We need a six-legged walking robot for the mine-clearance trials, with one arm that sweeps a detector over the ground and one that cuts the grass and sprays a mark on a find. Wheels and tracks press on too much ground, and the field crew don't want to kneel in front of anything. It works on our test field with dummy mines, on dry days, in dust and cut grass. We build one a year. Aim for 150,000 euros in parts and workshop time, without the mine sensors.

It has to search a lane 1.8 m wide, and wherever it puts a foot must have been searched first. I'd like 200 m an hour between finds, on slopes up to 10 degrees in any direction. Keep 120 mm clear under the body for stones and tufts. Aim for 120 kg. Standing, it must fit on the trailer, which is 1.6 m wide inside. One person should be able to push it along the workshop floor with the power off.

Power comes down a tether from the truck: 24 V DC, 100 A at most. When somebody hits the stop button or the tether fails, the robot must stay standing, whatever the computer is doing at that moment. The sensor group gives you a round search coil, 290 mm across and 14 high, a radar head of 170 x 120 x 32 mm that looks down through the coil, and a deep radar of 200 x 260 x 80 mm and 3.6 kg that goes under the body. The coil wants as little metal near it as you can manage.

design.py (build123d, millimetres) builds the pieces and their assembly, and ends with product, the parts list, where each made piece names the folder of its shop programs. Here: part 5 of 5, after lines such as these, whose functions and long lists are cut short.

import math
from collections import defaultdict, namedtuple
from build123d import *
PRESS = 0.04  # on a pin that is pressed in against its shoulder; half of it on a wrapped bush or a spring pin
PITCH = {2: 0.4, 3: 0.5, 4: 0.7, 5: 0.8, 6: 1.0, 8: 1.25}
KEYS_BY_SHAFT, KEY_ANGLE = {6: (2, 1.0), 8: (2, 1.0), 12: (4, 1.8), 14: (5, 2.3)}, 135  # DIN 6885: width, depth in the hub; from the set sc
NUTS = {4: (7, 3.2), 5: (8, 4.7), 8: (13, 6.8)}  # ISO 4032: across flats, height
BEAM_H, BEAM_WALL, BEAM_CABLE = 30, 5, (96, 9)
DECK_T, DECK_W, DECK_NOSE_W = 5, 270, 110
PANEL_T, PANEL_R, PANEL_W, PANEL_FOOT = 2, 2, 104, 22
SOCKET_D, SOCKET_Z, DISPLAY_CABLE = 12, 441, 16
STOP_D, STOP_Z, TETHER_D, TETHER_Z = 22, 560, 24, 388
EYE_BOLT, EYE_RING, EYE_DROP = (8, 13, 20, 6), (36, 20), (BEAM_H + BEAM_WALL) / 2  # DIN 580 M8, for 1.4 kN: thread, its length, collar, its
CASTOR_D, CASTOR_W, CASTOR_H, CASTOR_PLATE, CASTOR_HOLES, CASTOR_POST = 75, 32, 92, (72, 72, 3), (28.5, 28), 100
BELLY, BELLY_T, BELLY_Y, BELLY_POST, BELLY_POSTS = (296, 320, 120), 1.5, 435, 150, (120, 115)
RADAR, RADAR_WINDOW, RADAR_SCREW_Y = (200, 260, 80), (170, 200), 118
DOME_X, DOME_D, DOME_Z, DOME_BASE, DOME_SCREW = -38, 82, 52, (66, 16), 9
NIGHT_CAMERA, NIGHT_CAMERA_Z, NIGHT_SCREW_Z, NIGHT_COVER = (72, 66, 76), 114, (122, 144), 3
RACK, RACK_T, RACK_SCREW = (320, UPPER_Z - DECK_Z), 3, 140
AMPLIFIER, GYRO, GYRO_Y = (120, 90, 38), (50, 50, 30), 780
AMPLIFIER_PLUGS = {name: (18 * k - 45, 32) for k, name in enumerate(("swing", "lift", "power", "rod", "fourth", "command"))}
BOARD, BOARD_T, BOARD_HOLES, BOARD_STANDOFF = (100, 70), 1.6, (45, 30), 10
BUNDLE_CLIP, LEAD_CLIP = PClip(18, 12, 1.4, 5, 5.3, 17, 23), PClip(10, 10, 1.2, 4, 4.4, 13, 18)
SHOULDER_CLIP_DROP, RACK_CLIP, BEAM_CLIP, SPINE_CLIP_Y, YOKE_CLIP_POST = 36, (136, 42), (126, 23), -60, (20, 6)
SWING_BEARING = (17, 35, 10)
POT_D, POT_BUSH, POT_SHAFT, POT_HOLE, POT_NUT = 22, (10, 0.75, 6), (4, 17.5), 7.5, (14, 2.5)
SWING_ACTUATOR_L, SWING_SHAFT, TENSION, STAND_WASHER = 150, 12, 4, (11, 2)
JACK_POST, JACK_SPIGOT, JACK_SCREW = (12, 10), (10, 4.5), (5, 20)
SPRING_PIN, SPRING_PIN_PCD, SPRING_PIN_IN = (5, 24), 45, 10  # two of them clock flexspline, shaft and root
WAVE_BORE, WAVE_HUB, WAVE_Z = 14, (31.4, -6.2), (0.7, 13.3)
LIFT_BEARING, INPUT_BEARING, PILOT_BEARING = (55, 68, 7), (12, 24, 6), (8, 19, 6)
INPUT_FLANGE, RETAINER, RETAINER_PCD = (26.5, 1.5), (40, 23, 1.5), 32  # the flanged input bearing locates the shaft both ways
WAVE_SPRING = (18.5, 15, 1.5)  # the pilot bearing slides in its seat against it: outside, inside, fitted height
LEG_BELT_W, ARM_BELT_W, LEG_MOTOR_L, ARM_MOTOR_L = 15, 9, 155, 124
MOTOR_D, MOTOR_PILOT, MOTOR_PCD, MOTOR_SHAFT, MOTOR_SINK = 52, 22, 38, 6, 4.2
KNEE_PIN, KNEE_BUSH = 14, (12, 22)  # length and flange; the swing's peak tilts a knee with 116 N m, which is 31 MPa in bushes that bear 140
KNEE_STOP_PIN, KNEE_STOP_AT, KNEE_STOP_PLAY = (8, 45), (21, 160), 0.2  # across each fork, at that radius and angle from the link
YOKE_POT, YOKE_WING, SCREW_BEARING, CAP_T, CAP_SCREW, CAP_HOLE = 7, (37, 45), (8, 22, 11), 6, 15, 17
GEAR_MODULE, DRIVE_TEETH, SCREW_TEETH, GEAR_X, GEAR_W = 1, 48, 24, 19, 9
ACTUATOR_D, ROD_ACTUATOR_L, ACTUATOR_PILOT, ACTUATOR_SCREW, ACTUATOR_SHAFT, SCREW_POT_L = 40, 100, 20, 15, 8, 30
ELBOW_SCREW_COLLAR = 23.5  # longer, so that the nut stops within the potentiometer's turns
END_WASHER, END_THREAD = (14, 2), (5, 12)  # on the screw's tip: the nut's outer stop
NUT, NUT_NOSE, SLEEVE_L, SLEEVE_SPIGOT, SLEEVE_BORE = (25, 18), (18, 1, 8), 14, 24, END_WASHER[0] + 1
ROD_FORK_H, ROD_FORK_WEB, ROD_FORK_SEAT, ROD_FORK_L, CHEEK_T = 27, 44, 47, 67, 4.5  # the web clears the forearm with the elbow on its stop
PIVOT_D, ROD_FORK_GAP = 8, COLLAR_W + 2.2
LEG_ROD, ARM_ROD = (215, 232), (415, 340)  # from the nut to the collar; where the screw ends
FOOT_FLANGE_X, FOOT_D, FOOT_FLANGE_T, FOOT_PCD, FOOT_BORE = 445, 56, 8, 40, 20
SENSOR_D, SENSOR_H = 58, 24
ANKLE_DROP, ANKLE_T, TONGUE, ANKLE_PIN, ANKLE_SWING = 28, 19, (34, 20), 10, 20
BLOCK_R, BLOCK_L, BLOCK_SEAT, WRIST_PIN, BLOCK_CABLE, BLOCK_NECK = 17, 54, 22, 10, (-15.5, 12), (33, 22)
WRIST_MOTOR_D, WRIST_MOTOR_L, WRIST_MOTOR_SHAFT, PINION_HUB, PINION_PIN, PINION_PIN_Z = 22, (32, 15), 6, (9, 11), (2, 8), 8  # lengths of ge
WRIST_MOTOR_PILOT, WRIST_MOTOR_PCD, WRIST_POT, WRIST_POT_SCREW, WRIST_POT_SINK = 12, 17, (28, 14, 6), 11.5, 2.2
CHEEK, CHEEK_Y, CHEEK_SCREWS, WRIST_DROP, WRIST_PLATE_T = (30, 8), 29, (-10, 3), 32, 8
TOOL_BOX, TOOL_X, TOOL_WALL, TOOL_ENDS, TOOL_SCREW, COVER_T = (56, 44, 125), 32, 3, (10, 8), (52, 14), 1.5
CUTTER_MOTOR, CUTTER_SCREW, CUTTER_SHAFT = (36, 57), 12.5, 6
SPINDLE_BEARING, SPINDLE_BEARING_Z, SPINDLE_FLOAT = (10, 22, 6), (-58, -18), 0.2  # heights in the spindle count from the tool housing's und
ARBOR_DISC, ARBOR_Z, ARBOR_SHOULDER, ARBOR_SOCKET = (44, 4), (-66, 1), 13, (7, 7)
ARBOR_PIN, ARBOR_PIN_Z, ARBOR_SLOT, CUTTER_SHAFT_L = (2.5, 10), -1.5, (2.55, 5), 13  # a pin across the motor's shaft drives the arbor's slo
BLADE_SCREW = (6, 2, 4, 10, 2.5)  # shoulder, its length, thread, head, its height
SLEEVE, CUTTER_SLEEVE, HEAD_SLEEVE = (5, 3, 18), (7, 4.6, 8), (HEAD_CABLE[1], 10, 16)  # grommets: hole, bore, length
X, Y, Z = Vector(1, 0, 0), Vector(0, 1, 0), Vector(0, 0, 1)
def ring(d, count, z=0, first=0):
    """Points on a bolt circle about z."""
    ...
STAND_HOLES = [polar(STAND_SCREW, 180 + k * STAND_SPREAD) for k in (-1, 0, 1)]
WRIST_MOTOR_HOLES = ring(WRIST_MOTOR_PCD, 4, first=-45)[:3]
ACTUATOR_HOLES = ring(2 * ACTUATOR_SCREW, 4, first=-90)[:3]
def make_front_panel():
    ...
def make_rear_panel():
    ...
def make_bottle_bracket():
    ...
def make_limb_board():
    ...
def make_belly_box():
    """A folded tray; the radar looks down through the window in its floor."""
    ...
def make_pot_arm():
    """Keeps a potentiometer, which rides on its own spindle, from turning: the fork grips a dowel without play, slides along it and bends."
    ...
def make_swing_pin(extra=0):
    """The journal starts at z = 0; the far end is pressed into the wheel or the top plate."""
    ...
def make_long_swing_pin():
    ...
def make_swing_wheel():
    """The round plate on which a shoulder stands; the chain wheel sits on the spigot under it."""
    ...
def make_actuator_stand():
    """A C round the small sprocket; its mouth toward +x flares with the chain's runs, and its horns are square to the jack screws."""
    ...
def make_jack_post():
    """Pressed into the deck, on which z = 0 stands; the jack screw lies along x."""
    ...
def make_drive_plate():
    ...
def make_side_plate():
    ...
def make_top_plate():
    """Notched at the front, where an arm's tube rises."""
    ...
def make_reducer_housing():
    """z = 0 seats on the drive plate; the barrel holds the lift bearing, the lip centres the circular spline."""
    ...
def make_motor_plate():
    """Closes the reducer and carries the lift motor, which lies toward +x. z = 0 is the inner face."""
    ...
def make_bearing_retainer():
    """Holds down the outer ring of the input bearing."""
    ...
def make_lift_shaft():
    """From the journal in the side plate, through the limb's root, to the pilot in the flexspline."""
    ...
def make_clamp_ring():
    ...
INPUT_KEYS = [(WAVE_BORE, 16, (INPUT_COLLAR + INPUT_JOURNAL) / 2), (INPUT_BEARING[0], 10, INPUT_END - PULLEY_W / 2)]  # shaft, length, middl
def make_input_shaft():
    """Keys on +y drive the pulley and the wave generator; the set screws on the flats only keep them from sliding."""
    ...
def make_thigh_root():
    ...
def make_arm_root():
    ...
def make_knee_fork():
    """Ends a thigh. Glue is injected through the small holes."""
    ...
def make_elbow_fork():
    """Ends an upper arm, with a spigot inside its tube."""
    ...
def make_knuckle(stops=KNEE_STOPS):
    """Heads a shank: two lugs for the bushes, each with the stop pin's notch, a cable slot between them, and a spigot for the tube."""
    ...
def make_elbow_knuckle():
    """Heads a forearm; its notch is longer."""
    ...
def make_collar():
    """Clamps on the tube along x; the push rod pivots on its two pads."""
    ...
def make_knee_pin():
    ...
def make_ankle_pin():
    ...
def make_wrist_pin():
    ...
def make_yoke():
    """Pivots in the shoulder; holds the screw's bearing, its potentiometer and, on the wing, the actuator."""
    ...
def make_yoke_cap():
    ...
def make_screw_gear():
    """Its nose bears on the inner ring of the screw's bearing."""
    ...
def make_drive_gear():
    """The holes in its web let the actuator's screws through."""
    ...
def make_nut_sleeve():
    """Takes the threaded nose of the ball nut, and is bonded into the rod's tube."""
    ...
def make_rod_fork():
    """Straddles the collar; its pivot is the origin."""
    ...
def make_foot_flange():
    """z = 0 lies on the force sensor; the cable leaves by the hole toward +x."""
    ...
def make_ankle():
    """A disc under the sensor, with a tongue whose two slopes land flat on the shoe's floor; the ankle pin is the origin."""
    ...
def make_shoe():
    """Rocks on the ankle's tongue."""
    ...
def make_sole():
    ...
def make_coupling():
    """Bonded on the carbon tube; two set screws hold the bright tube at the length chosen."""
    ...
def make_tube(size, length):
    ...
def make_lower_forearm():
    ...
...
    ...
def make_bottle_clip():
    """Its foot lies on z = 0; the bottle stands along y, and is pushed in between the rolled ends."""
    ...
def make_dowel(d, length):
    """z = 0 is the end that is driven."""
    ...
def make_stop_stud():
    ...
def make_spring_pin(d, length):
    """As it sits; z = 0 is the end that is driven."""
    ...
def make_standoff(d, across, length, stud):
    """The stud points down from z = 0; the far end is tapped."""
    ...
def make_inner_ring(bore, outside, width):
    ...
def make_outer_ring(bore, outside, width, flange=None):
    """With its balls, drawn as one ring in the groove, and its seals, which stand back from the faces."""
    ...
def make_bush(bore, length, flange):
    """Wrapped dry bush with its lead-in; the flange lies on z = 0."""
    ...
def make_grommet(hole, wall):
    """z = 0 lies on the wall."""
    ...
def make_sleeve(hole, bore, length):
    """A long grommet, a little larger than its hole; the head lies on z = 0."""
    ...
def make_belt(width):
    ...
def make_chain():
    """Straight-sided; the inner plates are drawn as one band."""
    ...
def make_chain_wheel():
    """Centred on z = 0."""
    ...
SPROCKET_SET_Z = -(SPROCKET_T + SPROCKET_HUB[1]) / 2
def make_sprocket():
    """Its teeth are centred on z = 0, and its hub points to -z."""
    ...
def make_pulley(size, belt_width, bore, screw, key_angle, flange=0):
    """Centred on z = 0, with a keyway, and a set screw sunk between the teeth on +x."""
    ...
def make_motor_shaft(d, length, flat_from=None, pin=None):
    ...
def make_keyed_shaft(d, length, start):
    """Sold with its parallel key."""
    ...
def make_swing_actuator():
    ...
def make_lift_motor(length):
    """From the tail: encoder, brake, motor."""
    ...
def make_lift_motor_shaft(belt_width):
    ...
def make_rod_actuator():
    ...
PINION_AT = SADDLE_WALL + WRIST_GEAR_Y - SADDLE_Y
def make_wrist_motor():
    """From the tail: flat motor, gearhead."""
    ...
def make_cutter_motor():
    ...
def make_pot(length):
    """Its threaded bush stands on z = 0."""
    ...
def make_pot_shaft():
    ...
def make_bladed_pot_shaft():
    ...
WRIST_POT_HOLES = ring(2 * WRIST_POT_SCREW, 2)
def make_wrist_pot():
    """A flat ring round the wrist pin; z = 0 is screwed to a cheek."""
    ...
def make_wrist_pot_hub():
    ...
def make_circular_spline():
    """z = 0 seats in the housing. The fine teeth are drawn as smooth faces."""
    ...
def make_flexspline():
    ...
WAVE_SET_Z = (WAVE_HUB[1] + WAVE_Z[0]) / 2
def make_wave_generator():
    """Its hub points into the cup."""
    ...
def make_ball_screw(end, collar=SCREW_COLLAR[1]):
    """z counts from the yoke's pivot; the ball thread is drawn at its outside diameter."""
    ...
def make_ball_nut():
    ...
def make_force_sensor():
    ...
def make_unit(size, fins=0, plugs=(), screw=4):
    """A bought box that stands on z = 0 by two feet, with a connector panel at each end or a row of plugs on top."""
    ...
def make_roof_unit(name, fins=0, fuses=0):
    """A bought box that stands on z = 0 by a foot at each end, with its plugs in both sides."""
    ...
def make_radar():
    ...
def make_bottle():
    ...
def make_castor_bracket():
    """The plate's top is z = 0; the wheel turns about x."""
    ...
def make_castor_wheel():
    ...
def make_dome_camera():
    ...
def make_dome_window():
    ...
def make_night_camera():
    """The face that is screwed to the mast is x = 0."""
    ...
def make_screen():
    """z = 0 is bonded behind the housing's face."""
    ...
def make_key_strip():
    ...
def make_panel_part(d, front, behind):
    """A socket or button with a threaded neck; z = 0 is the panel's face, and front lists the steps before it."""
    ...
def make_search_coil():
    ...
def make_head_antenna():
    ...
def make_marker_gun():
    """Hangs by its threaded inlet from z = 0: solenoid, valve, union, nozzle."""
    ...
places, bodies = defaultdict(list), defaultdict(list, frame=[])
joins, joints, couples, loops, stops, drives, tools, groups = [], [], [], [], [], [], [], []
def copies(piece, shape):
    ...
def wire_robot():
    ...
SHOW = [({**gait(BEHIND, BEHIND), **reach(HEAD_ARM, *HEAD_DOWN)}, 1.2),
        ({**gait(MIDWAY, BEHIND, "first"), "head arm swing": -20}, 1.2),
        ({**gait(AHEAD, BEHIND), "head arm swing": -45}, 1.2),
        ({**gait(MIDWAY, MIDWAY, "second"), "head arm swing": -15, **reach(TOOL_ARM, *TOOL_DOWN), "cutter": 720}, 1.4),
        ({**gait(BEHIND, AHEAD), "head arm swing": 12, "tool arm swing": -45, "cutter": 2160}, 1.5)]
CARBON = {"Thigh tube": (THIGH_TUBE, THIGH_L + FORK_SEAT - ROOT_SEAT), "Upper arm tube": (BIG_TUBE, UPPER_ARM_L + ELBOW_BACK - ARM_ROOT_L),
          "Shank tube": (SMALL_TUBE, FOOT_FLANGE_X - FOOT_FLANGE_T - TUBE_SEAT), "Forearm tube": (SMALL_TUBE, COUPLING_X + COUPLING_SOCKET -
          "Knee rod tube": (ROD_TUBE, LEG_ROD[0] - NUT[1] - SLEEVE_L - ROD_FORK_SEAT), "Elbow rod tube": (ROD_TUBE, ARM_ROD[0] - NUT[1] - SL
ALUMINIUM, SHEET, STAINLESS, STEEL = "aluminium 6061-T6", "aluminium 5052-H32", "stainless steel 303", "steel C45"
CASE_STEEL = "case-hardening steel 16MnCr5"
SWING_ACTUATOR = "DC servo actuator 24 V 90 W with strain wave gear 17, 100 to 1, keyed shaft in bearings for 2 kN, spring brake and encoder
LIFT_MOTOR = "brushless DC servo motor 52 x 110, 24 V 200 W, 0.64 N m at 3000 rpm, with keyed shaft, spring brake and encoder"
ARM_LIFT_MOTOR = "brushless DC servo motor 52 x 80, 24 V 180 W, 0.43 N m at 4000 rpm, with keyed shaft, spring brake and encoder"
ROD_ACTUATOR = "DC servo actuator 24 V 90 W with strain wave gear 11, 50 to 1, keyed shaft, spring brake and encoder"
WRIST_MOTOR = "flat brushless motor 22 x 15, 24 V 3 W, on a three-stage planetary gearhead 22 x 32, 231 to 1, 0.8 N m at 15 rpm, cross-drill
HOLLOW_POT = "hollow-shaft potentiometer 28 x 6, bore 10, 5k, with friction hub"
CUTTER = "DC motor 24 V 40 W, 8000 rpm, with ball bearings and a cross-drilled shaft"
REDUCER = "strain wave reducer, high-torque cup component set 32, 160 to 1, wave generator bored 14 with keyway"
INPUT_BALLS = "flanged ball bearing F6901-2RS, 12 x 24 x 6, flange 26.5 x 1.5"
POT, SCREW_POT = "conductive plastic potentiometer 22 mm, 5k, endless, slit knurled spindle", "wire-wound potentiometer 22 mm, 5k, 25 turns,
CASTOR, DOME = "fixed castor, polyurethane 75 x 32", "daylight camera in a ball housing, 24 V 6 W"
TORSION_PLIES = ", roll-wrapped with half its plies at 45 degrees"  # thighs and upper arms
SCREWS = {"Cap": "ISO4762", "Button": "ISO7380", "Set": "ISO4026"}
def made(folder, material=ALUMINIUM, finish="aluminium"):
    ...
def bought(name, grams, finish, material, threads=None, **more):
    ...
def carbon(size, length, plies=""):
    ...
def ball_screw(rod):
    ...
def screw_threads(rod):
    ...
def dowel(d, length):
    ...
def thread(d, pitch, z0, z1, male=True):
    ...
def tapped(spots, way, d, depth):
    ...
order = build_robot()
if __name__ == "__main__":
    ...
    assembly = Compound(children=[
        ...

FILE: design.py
        *copies("Swing wheel", make_swing_wheel()),  # Swing wheel
        *copies("Actuator stand", make_actuator_stand()),  # Actuator stand
        *copies("Drive plate", make_drive_plate()),  # Drive plate
        *copies("Side plate", make_side_plate()),  # Side plate
        *copies("Top plate", make_top_plate()),  # Top plate
        *copies("Reducer housing", make_reducer_housing()),  # Reducer housing
        *copies("Motor plate", make_motor_plate()),  # Motor plate
        *copies("Thigh root", make_thigh_root()),  # Thigh root
        *copies("Arm root", make_arm_root()),  # Arm root
        *copies("Knee fork", make_knee_fork()),  # Knee fork
        *copies("Elbow fork", make_elbow_fork()),  # Elbow fork
        *copies("Knuckle", make_knuckle()),  # Knuckle
        *copies("Elbow knuckle", make_elbow_knuckle()),  # Elbow knuckle
        *copies("Collar", make_collar()),  # Collar
        *copies("Yoke", make_yoke()),  # Yoke
        *copies("Yoke cap", make_yoke_cap()),  # Yoke cap
        *copies("Nut sleeve", make_nut_sleeve()),  # Nut sleeve
        *copies("Rod fork", make_rod_fork()),  # Rod fork
        *copies("Foot flange", make_foot_flange()),  # Foot flange
        *copies("Ankle", make_ankle()),  # Ankle
        *copies("Shoe", make_shoe()),  # Shoe
        *copies("Coupling", make_coupling()),  # Coupling
        *copies("Lower forearm", make_lower_forearm()),  # Lower forearm
        *copies("Wrist block", make_wrist_block()),  # Wrist block
        *copies("Wrist cheek", make_wrist_cheek()),  # Wrist cheek
        *copies("Head plate", make_head_plate()),  # Head plate
        *copies("Tool plate", make_tool_plate()),  # Tool plate
        *copies("Tool housing", make_tool_housing()),  # Tool housing
        *copies("Cutter quill", make_cutter_quill()),  # Cutter quill
        *copies("Cutter arbor", make_cutter_arbor()),  # Cutter arbor
        *copies("Motor saddle", make_motor_saddle()),  # Motor saddle
        *copies("Front panel", make_front_panel()),  # Front panel
        *copies("Rear panel", make_rear_panel()),  # Rear panel
        *copies("Bottle bracket", make_bottle_bracket()),  # Bottle bracket
        *copies("Belly box", make_belly_box()),  # Belly box
        *copies("Tool cover", make_tool_cover()),  # Tool cover
        *copies("Cutter guard", make_cutter_guard()),  # Cutter guard
        *copies("Swing pin", make_swing_pin()),  # Swing pin
        *copies("Long swing pin", make_long_swing_pin()),  # Long swing pin
        *copies("Knee pin", make_knee_pin()),  # Knee pin
        *copies("Ankle pin", make_ankle_pin()),  # Ankle pin
        *copies("Wrist pin", make_wrist_pin()),  # Wrist pin
        *copies("Clamp ring", make_clamp_ring()),  # Clamp ring
        *copies("Bearing retainer", make_bearing_retainer()),  # Bearing retainer
        *copies("Jack post", make_jack_post()),  # Jack post
        *copies("Potentiometer arm", make_pot_arm()),  # Potentiometer arm
        *copies("Lift shaft", make_lift_shaft()),  # Lift shaft
        *copies("Input shaft", make_input_shaft()),  # Input shaft
        *copies("Screw gear", make_screw_gear()),  # Screw gear
        *copies("Drive gear", make_drive_gear()),  # Drive gear
        *copies("Wrist gear", make_wrist_gear()),  # Wrist gear
        *copies("Wrist pinion", make_wrist_pinion()),  # Wrist pinion
        *copies("Cutter blade", make_cutter_blade()),  # Cutter blade
        *copies("Head shell", make_head_shell()),  # Head shell
        *copies("Head doubler", make_head_doubler()),  # Head doubler
        *copies("Head ring", make_head_ring()),  # Head ring
        *copies("Head floor", make_head_floor()),  # Head floor
        *copies("Sole", make_sole()),  # Sole
        *copies("Limb board", make_limb_board()),  # Limb board
        *copies("Thigh tube", make_tube(*CARBON["Thigh tube"])),  # Thigh tube
        *copies("Upper arm tube", make_tube(*CARBON["Upper arm tube"])),  # Upper arm tube
        *copies("Shank tube", make_tube(*CARBON["Shank tube"])),  # Shank tube
        *copies("Forearm tube", make_tube(*CARBON["Forearm tube"])),  # Forearm tube
        *copies("Knee rod tube", make_tube(*CARBON["Knee rod tube"])),  # Knee rod tube
        *copies("Elbow rod tube", make_tube(*CARBON["Elbow rod tube"])),  # Elbow rod tube
        *copies("Swing actuator", make_swing_actuator()),  # Swing actuator
        *copies("Swing actuator shaft", make_keyed_shaft(SWING_SHAFT, 20, 4)),  # Swing actuator shaft
        *copies("Lift motor", make_lift_motor(LEG_MOTOR_L)),  # Lift motor
        *copies("Lift motor shaft", make_lift_motor_shaft(LEG_BELT_W)),  # Lift motor shaft
        *copies("Arm lift motor", make_lift_motor(ARM_MOTOR_L)),  # Arm lift motor
        *copies("Arm lift motor shaft", make_lift_motor_shaft(ARM_BELT_W)),  # Arm lift motor shaft
        *copies("Rod actuator", make_rod_actuator()),  # Rod actuator
        *copies("Rod actuator shaft", make_keyed_shaft(ACTUATOR_SHAFT, YOKE_WING[1] - GEAR_X, 11)),  # Rod actuator shaft
        *copies("Wrist motor", make_wrist_motor()),  # Wrist motor
        *copies("Wrist motor shaft", make_motor_shaft(WRIST_MOTOR_SHAFT, PINION_AT + PINION_HUB[1], pin=(PINION_PIN[0], PINION_AT + PINION_PIN_Z))),  # Wrist motor shaft
        *copies("Cutter motor", make_cutter_motor()),  # Cutter motor
        *copies("Cutter motor shaft", make_motor_shaft(CUTTER_SHAFT, CUTTER_SHAFT_L, pin=(ARBOR_PIN[0], TOOL_ENDS[1] - ARBOR_PIN_Z))),  # Cutter motor shaft
        *copies("Circular spline", make_circular_spline()),  # Circular spline
        *copies("Flexspline", make_flexspline()),  # Flexspline
        *copies("Wave generator", make_wave_generator()),  # Wave generator
        *copies("Knee screw", make_ball_screw(LEG_ROD[1])),  # Knee screw
        *copies("Knee nut", make_ball_nut()),  # Knee nut
        *copies("Elbow screw", make_ball_screw(ARM_ROD[1], ELBOW_SCREW_COLLAR)),  # Elbow screw
        *copies("Elbow nut", make_ball_nut()),  # Elbow nut
        *copies("Swing chain", make_chain()),  # Swing chain
        *copies("Chain wheel", make_chain_wheel()),  # Chain wheel
        *copies("Swing sprocket", make_sprocket()),  # Swing sprocket
        *copies("Lift belt", make_belt(LEG_BELT_W)),  # Lift belt
        *copies("Arm lift belt", make_belt(ARM_BELT_W)),  # Arm lift belt
        *copies("Reducer pulley", make_pulley("large", LEG_BELT_W, INPUT_BEARING[0], 4, 90)),  # Reducer pulley
        *copies("Arm reducer pulley", make_pulley("large", ARM_BELT_W, INPUT_BEARING[0], 4, 90)),  # Arm reducer pulley
        *copies("Motor pulley", make_pulley("small", LEG_BELT_W, MOTOR_SHAFT, 3, KEY_ANGLE, 2)),  # Motor pulley
        *copies("Arm motor pulley", make_pulley("small", ARM_BELT_W, MOTOR_SHAFT, 3, KEY_ANGLE, 2)),  # Arm motor pulley
        *copies("Potentiometer", make_pot(13)),  # Potentiometer
        *copies("Potentiometer shaft", make_pot_shaft()),  # Potentiometer shaft
        *copies("Screw potentiometer", make_pot(SCREW_POT_L)),  # Screw potentiometer
        *copies("Screw potentiometer shaft", make_bladed_pot_shaft()),  # Screw potentiometer shaft
        *copies("Bearing 6003 inner", make_inner_ring(*SWING_BEARING)),  # Bearing 6003 inner
        *copies("Bearing 6003 outer", make_outer_ring(*SWING_BEARING)),  # Bearing 6003 outer
        *copies("Wrist potentiometer", make_wrist_pot()),  # Wrist potentiometer
        *copies("Wrist potentiometer hub", make_wrist_pot_hub()),  # Wrist potentiometer hub
        *copies("Bearing 6901 inner", make_inner_ring(*INPUT_BEARING)),  # Bearing 6901 inner
        *copies("Bearing 6901 outer", make_outer_ring(*INPUT_BEARING, INPUT_FLANGE)),  # Bearing 6901 outer
        *copies("Bearing 698 inner", make_inner_ring(*PILOT_BEARING)),  # Bearing 698 inner
        *copies("Bearing 698 outer", make_outer_ring(*PILOT_BEARING)),  # Bearing 698 outer
        *copies("Bearing 6900 inner", make_inner_ring(*SPINDLE_BEARING)),  # Bearing 6900 inner
        *copies("Bearing 6900 outer", make_outer_ring(*SPINDLE_BEARING)),  # Bearing 6900 outer
        *copies("Bearing 6711 inner", make_inner_ring(*LIFT_BEARING)),  # Bearing 6711 inner
        *copies("Bearing 6711 outer", make_outer_ring(*LIFT_BEARING)),  # Bearing 6711 outer
        *copies("Bearing 30.8 inner", make_inner_ring(*SCREW_BEARING)),  # Bearing 30.8 inner
        *copies("Bearing 30.8 outer", make_outer_ring(*SCREW_BEARING)),  # Bearing 30.8 outer
        *copies("Knee bush", make_bush(KNEE_PIN, *KNEE_BUSH)),  # Knee bush
        *copies("Yoke bush", make_bush(PIVOT_D, 9, 15)),  # Yoke bush
        *copies("Fork bush", make_bush(PIVOT_D, CHEEK_T + 1, 15)),  # Fork bush
        *copies("Wrist bush", make_bush(WRIST_PIN, CHEEK[1] + 2, 18)),  # Wrist bush
        *copies("Ankle bush", make_tube((ANKLE_PIN + 2 + PRESS / 2, ANKLE_PIN), TONGUE[1])),  # Ankle bush
        *copies("Yoke screw", make_shoulder_screw(10, 11, 5.5)),  # Yoke screw
        *copies("Collar screw", make_shoulder_screw(6, 6, 3)),  # Collar screw
        *copies("Blade screw", make_blade_screw()),  # Blade screw
        *copies("Wrist lock screw", make_thumb_screw()),  # Wrist lock screw
        *copies("Panel grommet", make_grommet(DISPLAY_CABLE, PANEL_T)),  # Panel grommet
        *copies("Cutter grommet", make_sleeve(*CUTTER_SLEEVE)),  # Cutter grommet
        *copies("Grommet", make_grommet(BEAM_CABLE[1], BEAM_WALL)),  # Grommet
        *copies("Sleeve grommet", make_sleeve(*SLEEVE)),  # Sleeve grommet
        *copies("Head grommet", make_sleeve(*HEAD_SLEEVE)),  # Head grommet
        *copies("Spring pin", make_spring_pin(*SPRING_PIN)),  # Spring pin
        *copies("Arbor pin", make_spring_pin(*ARBOR_PIN)),  # Arbor pin
        *copies("Pinion pin", make_spring_pin(*PINION_PIN)),  # Pinion pin
        *copies("Dowel 4x16", make_dowel(4, 16)),  # Dowel 4x16
        *copies("Dowel 8x16", make_dowel(8, 16)),  # Dowel 8x16
        *copies("Dowel 8x28", make_dowel(8, 28)),  # Dowel 8x28
        *copies("Dowel 8x45", make_dowel(*KNEE_STOP_PIN)),  # Dowel 8x45
        *copies("Key 5x16", make_key(*INPUT_KEYS[0])),  # Key 5x16
        *copies("Key 4x10", make_key(*INPUT_KEYS[1])),  # Key 4x10
        *copies("Stop stud", make_stop_stud()),  # Stop stud
        *copies("Floor screw", make_button_screw(4, 10)),  # Floor screw
        *copies("End washer", make_tube((END_WASHER[0], END_THREAD[0] + 0.3), END_WASHER[1])),  # End washer
        *copies("Stand washer", make_tube((STAND_WASHER[0], 5.3), STAND_WASHER[1])),  # Stand washer
        *copies("Wave spring", make_tube(WAVE_SPRING[:2], WAVE_SPRING[2])),  # Wave spring
        *copies("E-clip 10", make_e_clip(KNEE_PIN)),  # E-clip 10
        *copies("E-clip 8", make_e_clip(10)),  # E-clip 8
        *copies("Circlip 12", make_circlip(INPUT_BEARING[0])),  # Circlip 12
        *copies("Circlip 10", make_circlip(SPINDLE_BEARING[0])),  # Circlip 10
        *copies("Lock nut M8x1", make_nut(8, 13, 4)),  # Lock nut M8x1
        *copies("Nut M4", make_nut(4, *NUTS[4])),  # Nut M4
        *copies("Nut M5", make_nut(5, *NUTS[5])),  # Nut M5
        *copies("Nut M8", make_nut(8, *NUTS[8])),  # Nut M8
        *copies("Potentiometer nut", make_nut(POT_BUSH[0], *POT_NUT)),  # Potentiometer nut
        *copies("Tether eye", make_eye_bolt()),  # Tether eye
        *copies("Panel nut M12", make_nut(SOCKET_D, 15, 4)),  # Panel nut M12
        *copies("Panel nut M22", make_nut(STOP_D, 26, 4)),  # Panel nut M22
        *copies("Panel nut M24", make_nut(TETHER_D, 28, 4)),  # Panel nut M24
        *copies("Panel socket", make_panel_part(SOCKET_D, [(19, 3), (15, 16)], 14)),  # Panel socket
        *copies("Stop button", make_panel_part(STOP_D, [(30, 8), (20, 18), (40, 32)], 40)),  # Stop button
        *copies("Tether socket", make_panel_part(TETHER_D, [(32, 4), (26, 40)], 24)),  # Tether socket
        *copies("Castor post", make_standoff(5, 10, CASTOR_POST, BEAM_WALL)),  # Castor post
        *copies("Belly post", make_standoff(5, 10, BELLY_POST, DECK_T)),  # Belly post
        *copies("Board standoff", make_standoff(3, 5.5, BOARD_STANDOFF, RACK_T)),  # Board standoff
        *copies("Clip post", make_standoff(LEAD_CLIP.screw, 7, *YOKE_CLIP_POST)),  # Clip post
        *copies("P-clip 18", make_p_clip(BUNDLE_CLIP)),  # P-clip 18
        *copies("P-clip 10", make_p_clip(LEAD_CLIP)),  # P-clip 10
        *copies("Bottle clip", make_bottle_clip()),  # Bottle clip
        *copies("Castor bracket", make_castor_bracket()),  # Castor bracket
        *copies("Castor wheel", make_castor_wheel()),  # Castor wheel
        *copies("Force sensor", make_force_sensor()),  # Force sensor
        *copies("Servo amplifier", make_unit(AMPLIFIER, 7, AMPLIFIER_PLUGS.values(), 3)),  # Servo amplifier
        *copies("Computer", make_roof_unit("Computer", fins=11)),  # Computer
        *copies("Power unit", make_roof_unit("Power unit", fuses=5)),  # Power unit
        *copies("Attitude sensor", make_unit(GYRO)),  # Attitude sensor
        *copies("Radio", make_roof_unit("Radio")),  # Radio
        *copies("Satellite receiver", make_roof_unit("Satellite receiver")),  # Satellite receiver
        *copies("Detector unit", make_roof_unit("Detector unit")),  # Detector unit
        *copies("Radar unit", make_roof_unit("Radar unit", fins=7)),  # Radar unit
        *copies("Deep radar", make_radar()),  # Deep radar
        *copies("Search coil", make_search_coil()),  # Search coil
        *copies("Head antenna", make_head_antenna()),  # Head antenna
        *copies("Marker gun", make_marker_gun()),  # Marker gun
        *copies("Paint bottle", make_bottle()),  # Paint bottle
        *copies("Dome camera", make_dome_camera()),  # Dome camera
        *copies("Dome window", make_dome_window()),  # Dome window
        *copies("Night camera", make_night_camera()),  # Night camera
        *copies("Screen", make_screen()),  # Screen
        *copies("Key strip", make_key_strip()),  # Key strip
        *copies("Button screw M3x6", make_button_screw(3, 6)),  # Button screw M3x6
        *copies("Button screw M3x8", make_button_screw(3, 8)),  # Button screw M3x8
        *copies("Button screw M3x10", make_button_screw(3, 10)),  # Button screw M3x10
        *copies("Button screw M3x12", make_button_screw(3, 12)),  # Button screw M3x12
        *copies("Button screw M4x6", make_button_screw(4, 6)),  # Button screw M4x6
        *copies("Button screw M4x8", make_button_screw(4, 8)),  # Button screw M4x8
        *copies("Button screw M4x12", make_button_screw(4, 12)),  # Button screw M4x12
        *copies("Button screw M5x8", make_button_screw(5, 8)),  # Button screw M5x8
        *copies("Button screw M5x12", make_button_screw(5, 12)),  # Button screw M5x12
        *copies("Cap screw M2x6", make_cap_screw(2, 6)),  # Cap screw M2x6
        *copies("Cap screw M2x10", make_cap_screw(2, 10)),  # Cap screw M2x10
        *copies("Cap screw M3x8", make_cap_screw(3, 8)),  # Cap screw M3x8
        *copies("Cap screw M3x12", make_cap_screw(3, 12)),  # Cap screw M3x12
        *copies("Cap screw M4x12", make_cap_screw(4, 12)),  # Cap screw M4x12
        *copies("Cap screw M4x14", make_cap_screw(4, 14)),  # Cap screw M4x14
        *copies("Cap screw M4x16", make_cap_screw(4, 16)),  # Cap screw M4x16
        *copies("Cap screw M4x20", make_cap_screw(4, 20)),  # Cap screw M4x20
        *copies("Cap screw M5x12", make_cap_screw(5, 12)),  # Cap screw M5x12
        *copies("Cap screw M5x16", make_cap_screw(5, 16)),  # Cap screw M5x16
        *copies("Cap screw M5x25", make_cap_screw(5, 25)),  # Cap screw M5x25
        *copies("Cap screw M5x30", make_cap_screw(5, 30)),  # Cap screw M5x30
        *copies("Cap screw M5x45", make_cap_screw(5, 45)),  # Cap screw M5x45
        *copies("Cap screw M5x50", make_cap_screw(5, 50)),  # Cap screw M5x50
        *copies("Cap screw M6x20", make_cap_screw(6, 20)),  # Cap screw M6x20
        *copies("Cap screw M6x25", make_cap_screw(6, 25)),  # Cap screw M6x25
        *copies("Cap screw M6x40", make_cap_screw(6, 40)),  # Cap screw M6x40
        *copies("Cap screw M8x10", make_cap_screw(8, 10)),  # Cap screw M8x10
        *copies("Cap screw M8x35", make_cap_screw(8, 35)),  # Cap screw M8x35
        *copies("Set screw M3x3", make_set_screw(3, 3)),  # Set screw M3x3
        *copies("Set screw M4x4", make_set_screw(4, 4)),  # Set screw M4x4
        *copies("Set screw M4x5", make_set_screw(4, 5)),  # Set screw M4x5
        *copies("Set screw M4x8", make_set_screw(4, 8)),  # Set screw M4x8
        *copies("Set screw M5x6", make_set_screw(5, 6)),  # Set screw M5x6
        *copies("Set screw M5x20", make_set_screw(*JACK_SCREW)),  # Set screw M5x20
    ])

    product = {
        "name": "Six-legged demining robot",
        "yearly": 1,
        "pieces": {
            "Lower beam": made("lower_beam"),
            "Lower front beam": made("lower_front_beam"),
            "Upper beam": made("upper_beam"),
            "Upper front beam": made("upper_front_beam"),
            "Deck": made("deck"),
            "Lower spine": made("lower_spine"),
            "Upper spine": made("upper_spine"),
            "Post": made("post"),
            "Riser": made("riser"),
            "Display housing": made("display_housing"),
            "Rack plate": made("rack_plate"),
            "Mast": made("mast"),
            "Camera shelf": made("camera_shelf"),
            "Pivot housing": made("pivot_housing"),
            "Swing wheel": made("swing_wheel"),
            "Actuator stand": made("actuator_stand"),
            "Drive plate": made("drive_plate"),
            "Side plate": made("side_plate"),
            "Top plate": made("top_plate"),
            "Reducer housing": made("reducer_housing"),
            "Motor plate": made("motor_plate"),
            "Thigh root": made("thigh_root"),
            "Arm root": made("arm_root"),
            "Knee fork": made("knee_fork"),
            "Elbow fork": made("elbow_fork"),
            "Knuckle": made("knuckle"),
            "Elbow knuckle": made("elbow_knuckle"),
            "Collar": made("collar"),
            "Yoke": made("yoke"),
            "Yoke cap": made("yoke_cap"),
            "Nut sleeve": made("nut_sleeve"),
            "Rod fork": made("rod_fork"),
            "Foot flange": made("foot_flange"),
            "Ankle": made("ankle"),
            "Shoe": made("shoe"),
            "Coupling": made("coupling"),
            "Lower forearm": made("lower_forearm"),
            "Wrist block": made("wrist_block"),
            "Wrist cheek": made("wrist_cheek"),
            "Head plate": made("head_plate"),
            "Tool plate": made("tool_plate"),
            "Tool housing": made("tool_housing"),
            "Cutter quill": made("cutter_quill"),
            "Cutter arbor": made("cutter_arbor", STAINLESS, "stainless steel"),
            "Motor saddle": made("motor_saddle", finish="black anodised aluminium"),
            "Front panel": made("front_panel", SHEET),
            "Rear panel": made("rear_panel", SHEET),
            "Bottle bracket": made("bottle_bracket", SHEET),
            "Belly box": made("belly_box", SHEET),
            "Tool cover": made("tool_cover", SHEET),
            "Cutter guard": made("cutter_guard", SHEET),
            "Swing pin": made("swing_pin", STAINLESS, "stainless steel"),
            "Long swing pin": made("long_swing_pin", STAINLESS, "stainless steel"),
            "Knee pin": made("knee_pin", STAINLESS, "stainless steel"),
            "Ankle pin": made("ankle_pin", STAINLESS, "stainless steel"),
            "Wrist pin": made("wrist_pin", STAINLESS, "stainless steel"),
            "Clamp ring": made("clamp_ring", "stainless steel 304", "stainless steel"),
            "Bearing retainer": made("bearing_retainer", "stainless steel 304", "stainless steel"),
            "Jack post": made("jack_post", STAINLESS, "stainless steel"),
            "Potentiometer arm": {**made("potentiometer_arm", "stainless spring steel 301", "stainless steel"), "flexible": True},
            "Lift shaft": made("lift_shaft", STEEL, "blackened steel"),

            "Input shaft": made("input_shaft", STEEL, "blackened steel"),
            "Screw gear": made("screw_gear", STEEL, "blackened steel"),
            "Drive gear": made("drive_gear", STEEL, "blackened steel"),
            "Wrist gear": made("wrist_gear", STEEL, "blackened steel"),
            "Wrist pinion": made("wrist_pinion", CASE_STEEL, "blackened steel"),
            "Cutter blade": made("cutter_blade", "stainless spring steel 301", "stainless steel"),
            "Head shell": made("head_shell", "ABS", "white plastic"),
            "Head doubler": made("head_doubler", "ABS", "white plastic"),
            "Head ring": made("head_ring", "ABS", "white plastic"),
            "Head floor": made("head_floor", "ABS", "white plastic"),
            "Sole": made("sole", "rubber NR", "grey rubber"),
            "Limb board": made("limb_board", "FR4", "green"),
            "Thigh tube": carbon(*CARBON["Thigh tube"], TORSION_PLIES),
            "Upper arm tube": carbon(*CARBON["Upper arm tube"], TORSION_PLIES),
            "Shank tube": carbon(*CARBON["Shank tube"]),
            "Forearm tube": carbon(*CARBON["Forearm tube"]),
            "Knee rod tube": carbon(*CARBON["Knee rod tube"]),
            "Elbow rod tube": carbon(*CARBON["Elbow rod tube"]),
            "Swing actuator": bought(SWING_ACTUATOR, 1722, "black paint", "steel", tapped(STAND_HOLES, -Z, 5, 10)),
            "Swing actuator shaft": bought(SWING_ACTUATOR, 38, "bright steel", "steel"),
            "Lift motor": bought(LIFT_MOTOR, 1440, "bright steel", "steel", tapped(ring(MOTOR_PCD, 4), -Z, 4, 9)),
            "Lift motor shaft": bought(LIFT_MOTOR, 10, "bright steel", "steel"),
            "Arm lift motor": bought(ARM_LIFT_MOTOR, 1110, "bright steel", "steel", tapped(ring(MOTOR_PCD, 4), -Z, 4, 9)),
            "Arm lift motor shaft": bought(ARM_LIFT_MOTOR, 10, "bright steel", "steel"),
            "Rod actuator": bought(ROD_ACTUATOR, 562, "dark grey paint", "steel", tapped(ACTUATOR_HOLES, -Z, 4, 9)),
            "Rod actuator shaft": bought(ROD_ACTUATOR, 18, "bright steel", "steel"),
            "Wrist motor": bought(WRIST_MOTOR, 92, "bright steel", "steel", tapped(WRIST_MOTOR_HOLES, -Z, 2, 4.5)),
            "Wrist motor shaft": bought(WRIST_MOTOR, 7, "bright steel", "steel"),
            "Cutter motor": bought(CUTTER, 212, "bright steel", "steel", tapped(ring(2 * CUTTER_SCREW, 2), -Z, 3, 8)),
            "Cutter motor shaft": bought(CUTTER, 8, "bright steel", "steel"),
            "Circular spline": bought(REDUCER, 445, "grey steel", "cast iron"),
            "Flexspline": bought(REDUCER, 178, "bright steel", "steel"),
            "Wave generator": bought(REDUCER, 267, "bright steel", "steel", tapped([(WAVE_BORE / 2, 0, WAVE_SET_Z)], X, 4, (WAVE_HUB[0] - WAVE_BORE) / 2)),
            "Knee screw": bought(ball_screw(LEG_ROD), 160, "bright steel", "steel", screw_threads(LEG_ROD)),
            "Knee nut": bought(ball_screw(LEG_ROD), 55, "bright steel", "steel", [thread(*NUT_NOSE[:2], NUT[1], NUT[1] + NUT_NOSE[2])]),
            "Elbow screw": bought(ball_screw(ARM_ROD), 245, "bright steel", "steel", screw_threads(ARM_ROD)),
            "Elbow nut": bought(ball_screw(ARM_ROD), 55, "bright steel", "steel", [thread(*NUT_NOSE[:2], NUT[1], NUT[1] + NUT_NOSE[2])]),
            "Swing chain": bought("roller chain 06B-1, 52 links with connecting link, prestretched, with oil-filled bushes", 200, "blackened steel", "steel"),
            "Chain wheel": bought("plate sprocket 06B-1, 36 teeth, bored 50, drilled and slotted", 290, "blackened steel", "steel"),
            "Swing sprocket": bought("sprocket 06B-1, 12 hardened teeth, bore 12 with keyway", 66, "blackened steel", "steel", tapped([(SWING_SHAFT / 2, 0, SPROCKET_SET_Z)], X, 4, 6)),
            "Lift belt": bought("timing belt 3MGT, 15 wide, 104 teeth", 12, "black rubber", "rubber", flexible=True),
            "Arm lift belt": bought("timing belt 3MGT, 9 wide, 104 teeth", 7, "black rubber", "rubber", flexible=True),
            "Reducer pulley": bought("timing pulley 3MGT for 15 wide, 72 teeth, bore 12 with keyway", 130, "dark grey paint", "aluminium", tapped([(INPUT_BEARING[0] / 2, 0, 0)], X, 4, 22)),
            "Arm reducer pulley": bought("timing pulley 3MGT for 9 wide, 72 teeth, bore 12 with keyway", 76, "dark grey paint", "aluminium", tapped([(INPUT_BEARING[0] / 2, 0, 0)], X, 4, 22)),
            "Motor pulley": bought("steel timing pulley 3MGT for 15 wide, 16 teeth, flanged, bore 6 with keyway", 18, "bright steel", "steel", tapped([(MOTOR_SHAFT / 2, 0, 0)], X, 3, 3)),
            "Arm motor pulley": bought("steel timing pulley 3MGT for 9 wide, 16 teeth, flanged, bore 6 with keyway", 12, "bright steel", "steel", tapped([(MOTOR_SHAFT / 2, 0, 0)], X, 3, 3)),
            "Potentiometer": bought(POT, 16, "black paint", "steel", [thread(*POT_BUSH[:2], 0, POT_BUSH[2])]),
            "Potentiometer shaft": bought(POT, 2, "bright steel", "steel"),
            "Screw potentiometer": bought(SCREW_POT, 30, "blue plastic", "steel", [thread(*POT_BUSH[:2], 0, POT_BUSH[2])]),
            "Screw potentiometer shaft": bought(SCREW_POT, 2, "bright steel", "steel"),
            "Bearing 6003 inner": {"bought": "BEARING 6003"},
            "Bearing 6003 outer": {"bought": "BEARING 6003"},
            "Wrist potentiometer": bought(HOLLOW_POT, 6, "black plastic", "PBT", tapped(WRIST_POT_HOLES, Z, 2, WRIST_POT[2])),
            "Wrist potentiometer hub": bought(HOLLOW_POT, 1, "black plastic", "PBT"),
            "Bearing 6901 inner": bought(INPUT_BALLS, 4, "bright steel", "bearing steel"),
            "Bearing 6901 outer": bought(INPUT_BALLS, 8, "bright steel", "bearing steel"),
            "Bearing 698 inner": {"bought": "BEARING 698"},
            "Bearing 698 outer": {"bought": "BEARING 698"},
            "Bearing 6900 inner": {"bought": "BEARING 6900"},
            "Bearing 6900 outer": {"bought": "BEARING 6900"},
            "Bearing 6711 inner": bought("thin section ball bearing 6711-2RS, 55 x 68 x 7", 20, "bright steel", "bearing steel"),
            "Bearing 6711 outer": bought("thin section ball bearing 6711-2RS, 55 x 68 x 7", 32, "bright steel", "bearing steel"),
            "Bearing 30.8 inner": bought("double-row angular contact ball bearing 30/8-2RS, 8 x 22 x 11", 6, "bright steel", "bearing steel"),
            "Bearing 30.8 outer": bought("double-row angular contact ball bearing 30/8-2RS, 8 x 22 x 11", 14, "bright steel", "bearing steel"),
            "Knee bush": bought("flanged composite bush 14 x 16 x 12", 6, "bronze", "bronze"),
            "Yoke bush": bought("flanged composite bush 8 x 10 x 9", 2, "bronze", "bronze"),
            "Fork bush": bought("flanged composite bush 8 x 10 x 5.5", 2, "bronze", "bronze"),
            "Wrist bush": bought("flanged composite bush 10 x 12 x 10", 3, "bronze", "bronze"),
            "Ankle bush": bought("wrapped composite bush 10 x 12 x 20", 5, "bronze", "bronze"),
            "Yoke screw": bought("shoulder screw 8 x 10, M6, ISO 7379", 11, "bright steel", "steel", [thread(6, 1, 0, -11)]),
            "Collar screw": bought("low-head shoulder screw 8 x 6, M6", 6, "bright steel", "steel", [thread(6, 1, 0, -6)]),
            "Blade screw": bought("low-head shoulder screw 6 x 2, M4", 2.2, "bright steel", "steel", [thread(BLADE_SCREW[2], PITCH[BLADE_SCREW[2]], 0, -ARBOR_DISC[1])]),
            "Wrist lock screw": bought("slotted flat thumb screw M6 x 13", 13, "bright steel", "steel", [thread(6, 1, 0, 13)]),
            "Panel grommet": bought("open rubber grommet, bore 12, for a hole of 16 in a wall of 2", 1, "black rubber", "rubber"),
            "Cutter grommet": bought("rubber sleeve grommet, bore 4.6, for a hole of 7, 8 long", 0.3, "black rubber", "rubber"),
            "Grommet": bought("open rubber grommet, bore 5, for a hole of 9 in a wall of 5", 0.5, "black rubber", "rubber"),
            "Sleeve grommet": bought("rubber sleeve grommet, bore 3, for a hole of 5, 18 long", 0.3, "black rubber", "rubber"),
            "Head grommet": bought("rubber sleeve grommet, bore 10, for a hole of 13, 16 long", 1.2, "black rubber", "rubber"),
            "Spring pin": bought("spring pin ISO 8752 5 x 24", 2.3, "blackened steel", "spring steel"),
            "Arbor pin": bought("spring pin ISO 8752 2.5 x 10", 0.25, "blackened steel", "spring steel"),
            "Pinion pin": bought("spring pin ISO 8752 2 x 8", 0.1, "blackened steel", "spring steel"),
            "Dowel 4x16": dowel(4, 16),
            "Dowel 8x16": dowel(8, 16),
            "Dowel 8x28": dowel(8, 28),
            "Dowel 8x45": dowel(*KNEE_STOP_PIN),
            "Key 5x16": bought("parallel key DIN6885 A 5 x 5 x 16, steel C45", 2.9, "bright steel", "steel"),
            "Key 4x10": bought("parallel key DIN6885 A 4 x 4 x 10, steel C45", 1.1, "bright steel", "steel"),
            "Stop stud": bought("hardened threaded stop pin 10 x 8, M6 x 5", 5, "blackened steel", "steel", [thread(6, PITCH[6], 0, -BEAM_WALL)]),
            "Floor screw": bought("nylon button head screw M4 x 10", 0.2, "white plastic", "pa6", [thread(4, PITCH[4], 0, -10)]),
            "End washer": bought("hardened washer 5.3 x 14 x 2", 2, "blackened steel", "steel"),
            "Stand washer": bought("hardened washer 5.3 x 11 x 2, captive on its screw", 1.1, "blackened steel", "steel"),
            "Wave spring": bought("wave spring for a bore of 19, 18.5 x 15, free height 3, 45 N at 1.5", 0.3, "blackened steel", "spring steel"),
            "E-clip 10": {"bought": "DIN6799 10"},
            "E-clip 8": {"bought": "DIN6799 8"},
            "Circlip 12": bought("shaft circlip DIN 471 12 x 1, groove 11.5 x 1.1", 0.5, "blackened steel", "spring steel", flexible=True),
            "Circlip 10": bought("shaft circlip DIN 471 10 x 1, groove 9.6 x 1.1", 0.4, "blackened steel", "spring steel", flexible=True),
            "Lock nut M8x1": {"bought": "ISO4035 M8x1"},
            "Nut M4": {"bought": "ISO4032 M4"},
            "Nut M5": {"bought": "ISO4032 M5"},
            "Nut M8": {"bought": "ISO4032 M8"},
            "Potentiometer nut": bought("panel nut M10 x 0.75", 1.8, "nickel", "brass", [thread(*POT_BUSH[:2], 0, POT_NUT[1], male=False)]),
            "Tether eye": bought("eye bolt DIN580 M8, 140 kg, steel C15E, zinc-plated", 50, "zinc steel", "steel", [thread(EYE_BOLT[0], PITCH[EYE_BOLT[0]], 0, -EYE_BOLT[1])]),
            "Panel nut M12": bought("panel nut M12 x 1", 3, "nickel", "brass", [thread(SOCKET_D, 1, 0, 4, male=False)]),
            "Panel nut M22": bought("panel nut M22 x 1.5", 5, "nickel", "brass", [thread(STOP_D, 1.5, 0, 4, male=False)]),
            "Panel nut M24": bought("panel nut M24 x 1.5", 6, "nickel", "brass", [thread(TETHER_D, 1.5, 0, 4, male=False)]),
            "Panel socket": bought("circular panel socket M12 with plug, 8 poles", 20, "nickel", "brass", [thread(SOCKET_D, 1, 0, -12)]),
            "Stop button": bought("latching mushroom stop switch for a 22 mm hole, two break contacts", 60, "red plastic", "pa6", [thread(STOP_D, 1.5, 0, -12)]),
            "Tether socket": bought("circular power socket with plug, 2 poles, 100 A", 110, "black plastic", "aluminium", [thread(TETHER_D, 1.5, 0, -12)]),
            "Castor post": bought(f"male-female hexagon standoff M5 x {CASTOR_POST}", 24, "aluminium", "aluminium", [thread(5, PITCH[5], 0, -BEAM_WALL), thread(5, PITCH[5], CASTOR_POST, CASTOR_POST - 2.4 * 5, male=False)]),
            "Belly post": bought(f"male-female hexagon standoff M5 x {BELLY_POST}", 35, "aluminium", "aluminium", [thread(5, PITCH[5], 0, -DECK_T), thread(5, PITCH[5], BELLY_POST, BELLY_POST - 2.4 * 5, male=False)]),
            "Board standoff": bought(f"male-female hexagon standoff M3 x {BOARD_STANDOFF}", 2, "brass", "brass", [thread(3, PITCH[3], 0, -RACK_T), thread(3, PITCH[3], BOARD_STANDOFF, BOARD_STANDOFF - 2.4 * 3, male=False)]),
            "Clip post": bought(f"male-female hexagon standoff M4 x {YOKE_CLIP_POST[0]}", 2.2, "aluminium", "aluminium", [thread(4, PITCH[4], 0, -YOKE_CLIP_POST[1]), thread(4, PITCH[4], YOKE_CLIP_POST[0], YOKE_CLIP_POST[0] - 2.4 * 4, male=False)]),
            "P-clip 18": bought("nylon P-clip 18 mm, 12 wide, M5, black", 1.78, "black plastic", "pa6"),
            "P-clip 10": bought("nylon P-clip 10 mm, 10 wide, M4, black", 0.85, "black plastic", "pa6", flexible=True),
            "Bottle clip": bought("spring steel tool clip for 50 to 56 mm, 16 wide", 14, "zinc steel", "spring steel", flexible=True),
            "Castor bracket": bought(CASTOR, 230, "zinc steel", "steel"),
            "Castor wheel": bought(CASTOR, 130, "#2f6650 plastic", "polyurethane"),
            "Force sensor": bought("three-axis force sensor, 1 kN, 58 x 24, with built-in amplifiers, 5 V, outputs 0.5 to 4.5 V", 210, "#2c62a8 paint", "aluminium", tapped(ring(FOOT_PCD, 4, 0, 45), Z, 4, 10) + tapped(ring(FOOT_PCD, 4, SENSOR_H, 45), -Z, 4, 10)),
            "Servo amplifier": bought("four-channel servo amplifier for brushed and brushless motors, 24 V, 10 A a channel, 20 A peak, current limits, isolated inputs", 420, "black anodised aluminium", "aluminium"),
            "Computer": bought("industrial computer with analogue, counter and digital cards, 24 V 60 W", 2800, "dark grey paint", "aluminium"),
            "Power unit": bought("DC power distribution unit 24 V 100 A: main fuse, safety relay, contactor, eight 25 A and sixteen 3 A fuses, two isolated converters", 2300, "grey paint", "aluminium"),
            "Attitude sensor": bought("attitude sensor 24 V 2 W", 150, "black paint", "aluminium"),
            "Radio": bought("radio modem 24 V 5 W", 220, "black paint", "aluminium"),
            "Satellite receiver": bought("satellite receiver with patch antenna 24 V 2 W", 160, "white plastic", "ABS"),
            "Detector unit": bought("metal detector electronics: coil transmitter, receiver and demodulator with ground balance, serial output, 24 V 5 W", 450, "grey paint", "aluminium"),
            "Radar unit": bought("ground radar control unit: time base, digitiser and supply for the radar head, network output, 24 V 10 W", 550, "dark grey paint", "aluminium"),
            "Deep radar": bought("ground-penetrating radar 400 MHz, 24 V 15 W", 3600, "grey plastic", "ABS", tapped([(0, s * RADAR_SCREW_Y, 0) for s in (-1, 1)], Z, 5, 12)),
            "Search coil": bought("potted metal detector search coil 290 mm, transmit and receive windings, with socket", 420, "black plastic", "epoxy"),
            "Head antenna": bought("radar head 2 GHz: antenna pair with built-in pulser and sampler, 12 V 3 W, with socket", 520, "grey plastic", "ABS"),
            "Marker gun": bought("solenoid spray marking gun 24 V 5 W", 140, "#3c4a44 paint", "aluminium", [thread(*POT_BUSH[:2], 0, WRIST_PLATE_T)]),
            "Paint bottle": bought("air-charged paint bottle 0.3 l, 4 bar, with regulator and self-sealing quick coupling", 650, "aluminium", "aluminium"),
            "Dome camera": bought(DOME, 380, "#cfcac0 plastic", "ABS", tapped(ring(2 * DOME_SCREW, 2), Z, 4, 9)),
            "Dome window": bought(DOME, 20, "black plastic", "PC"),
            "Night camera": bought("infrared camera with laser rangefinder 24 V 8 W", 450, "#d4d0d8 paint", "aluminium", tapped([(0, 0, z - NIGHT_CAMERA_Z) for z in NIGHT_SCREW_Z], X, 4, 9)),
            "Screen": bought("graphic LCD module 128 x 96 dots, 5 V", 55, "#7d8a86 plastic", "glass"),
            "Key strip": bought("membrane keypad with five keys", 12, "#ecd8dc plastic", "PET"),
            **{name: {"bought": f"{SCREWS[name.split()[0]]} {name.split()[2]}"} for name in places if name.split()[0] in SCREWS and name.split()[1] == "screw"},
        },
        "bodies": bodies, "joins": joins, "joints": joints, "loops": loops, "couples": couples, "stops": stops, "drives": drives, "tools": tools,
        "order": order, "balances": True,
        # Rails, all from the tether (24 V DC, 100 A, two 25 mm2 leads) through the power unit and its main fuse:
        #   drive 24 V, through the contactor and one 25 A fuse a limb, to that limb's amplifier and nothing else (2 x 4 mm2, 10 across)
        #   logic 24 V 6 A, isolated, always on: the computer, through it cameras, detector unit, radars, radio, receiver, attitude sensor and display; each board's 5 V regulator
        #   brake 24 V 8 A, isolated, with the logic's return, through two contacts of the safety relay: the switches on the boards
        #   one cable a board takes logic, brake and return, fused at 3 A in the power unit (3 x 0.5 mm2, 5 across); 5 V 50 mA feeds potentiometers and force sensor
        # Amplifier channels, 10 A and 20 A peak, each with its own current limit; the amplifier feeds the encoders:
        #   lift 9 A (3 x 1 mm2 and 8 x 0.08, 8 across); swing and rod 4.7 A (2 x 0.75 and 4 x 0.08, 6 across); fourth channel of an arm: wrist 0.2 A (3 x 0.08 and 5 x 0.03, 2.5 across)
        #   fourth channel of the right front leg: cutter 2 A, limited to 8.5 A for a second, then switched off; it is shorted to a stop when the enable drops (2 x 0.75, 4.5 across)
        # Board switches: lift, rod and swing brake 0.25 A each, and the marker's valve 0.2 A (2 x 0.14 mm2, 2.5 or 3 across)
        # Board inputs: swing, lift, rod and wrist potentiometers, the foot's three amplified forces (0.08 mm2, 2.5 or 3 across); one cable takes them and
        #   the switch commands to the computer's differential inputs, another the amplifier's commands
        # Mine detector: the detector unit drives and reads the search coil by two screened pairs; the radar unit feeds and triggers the radar head and reads its
        #   sampled echo by four pairs, so that 2 GHz never leaves the head (4.5 across each). Both report to the computer
        # The stop button's two break contacts drop the safety relay. It opens the contactor, the amplifiers' enable and the brake rail, which no motor can feed:
        #   the spring brakes close, whatever the computer commands
        # The keys work only while the contactor is open, since the rear legs' lift motors swing to about 0.1 m beside the display
        # Leads are drawn through the limbs with bare crimp contacts, which then click into their keyed plugs
        "cables": wire_robot(),
        "show": [{"move": move, "seconds": seconds} for move, seconds in SHOW],
        "spec": {"grams": 120000, "volts": 24, "loads": [{"on": "Sole-3", "newtons": 640, "way": [0, 0, 1]}]},  # the middle foot of a tripod bears half the weight
    }
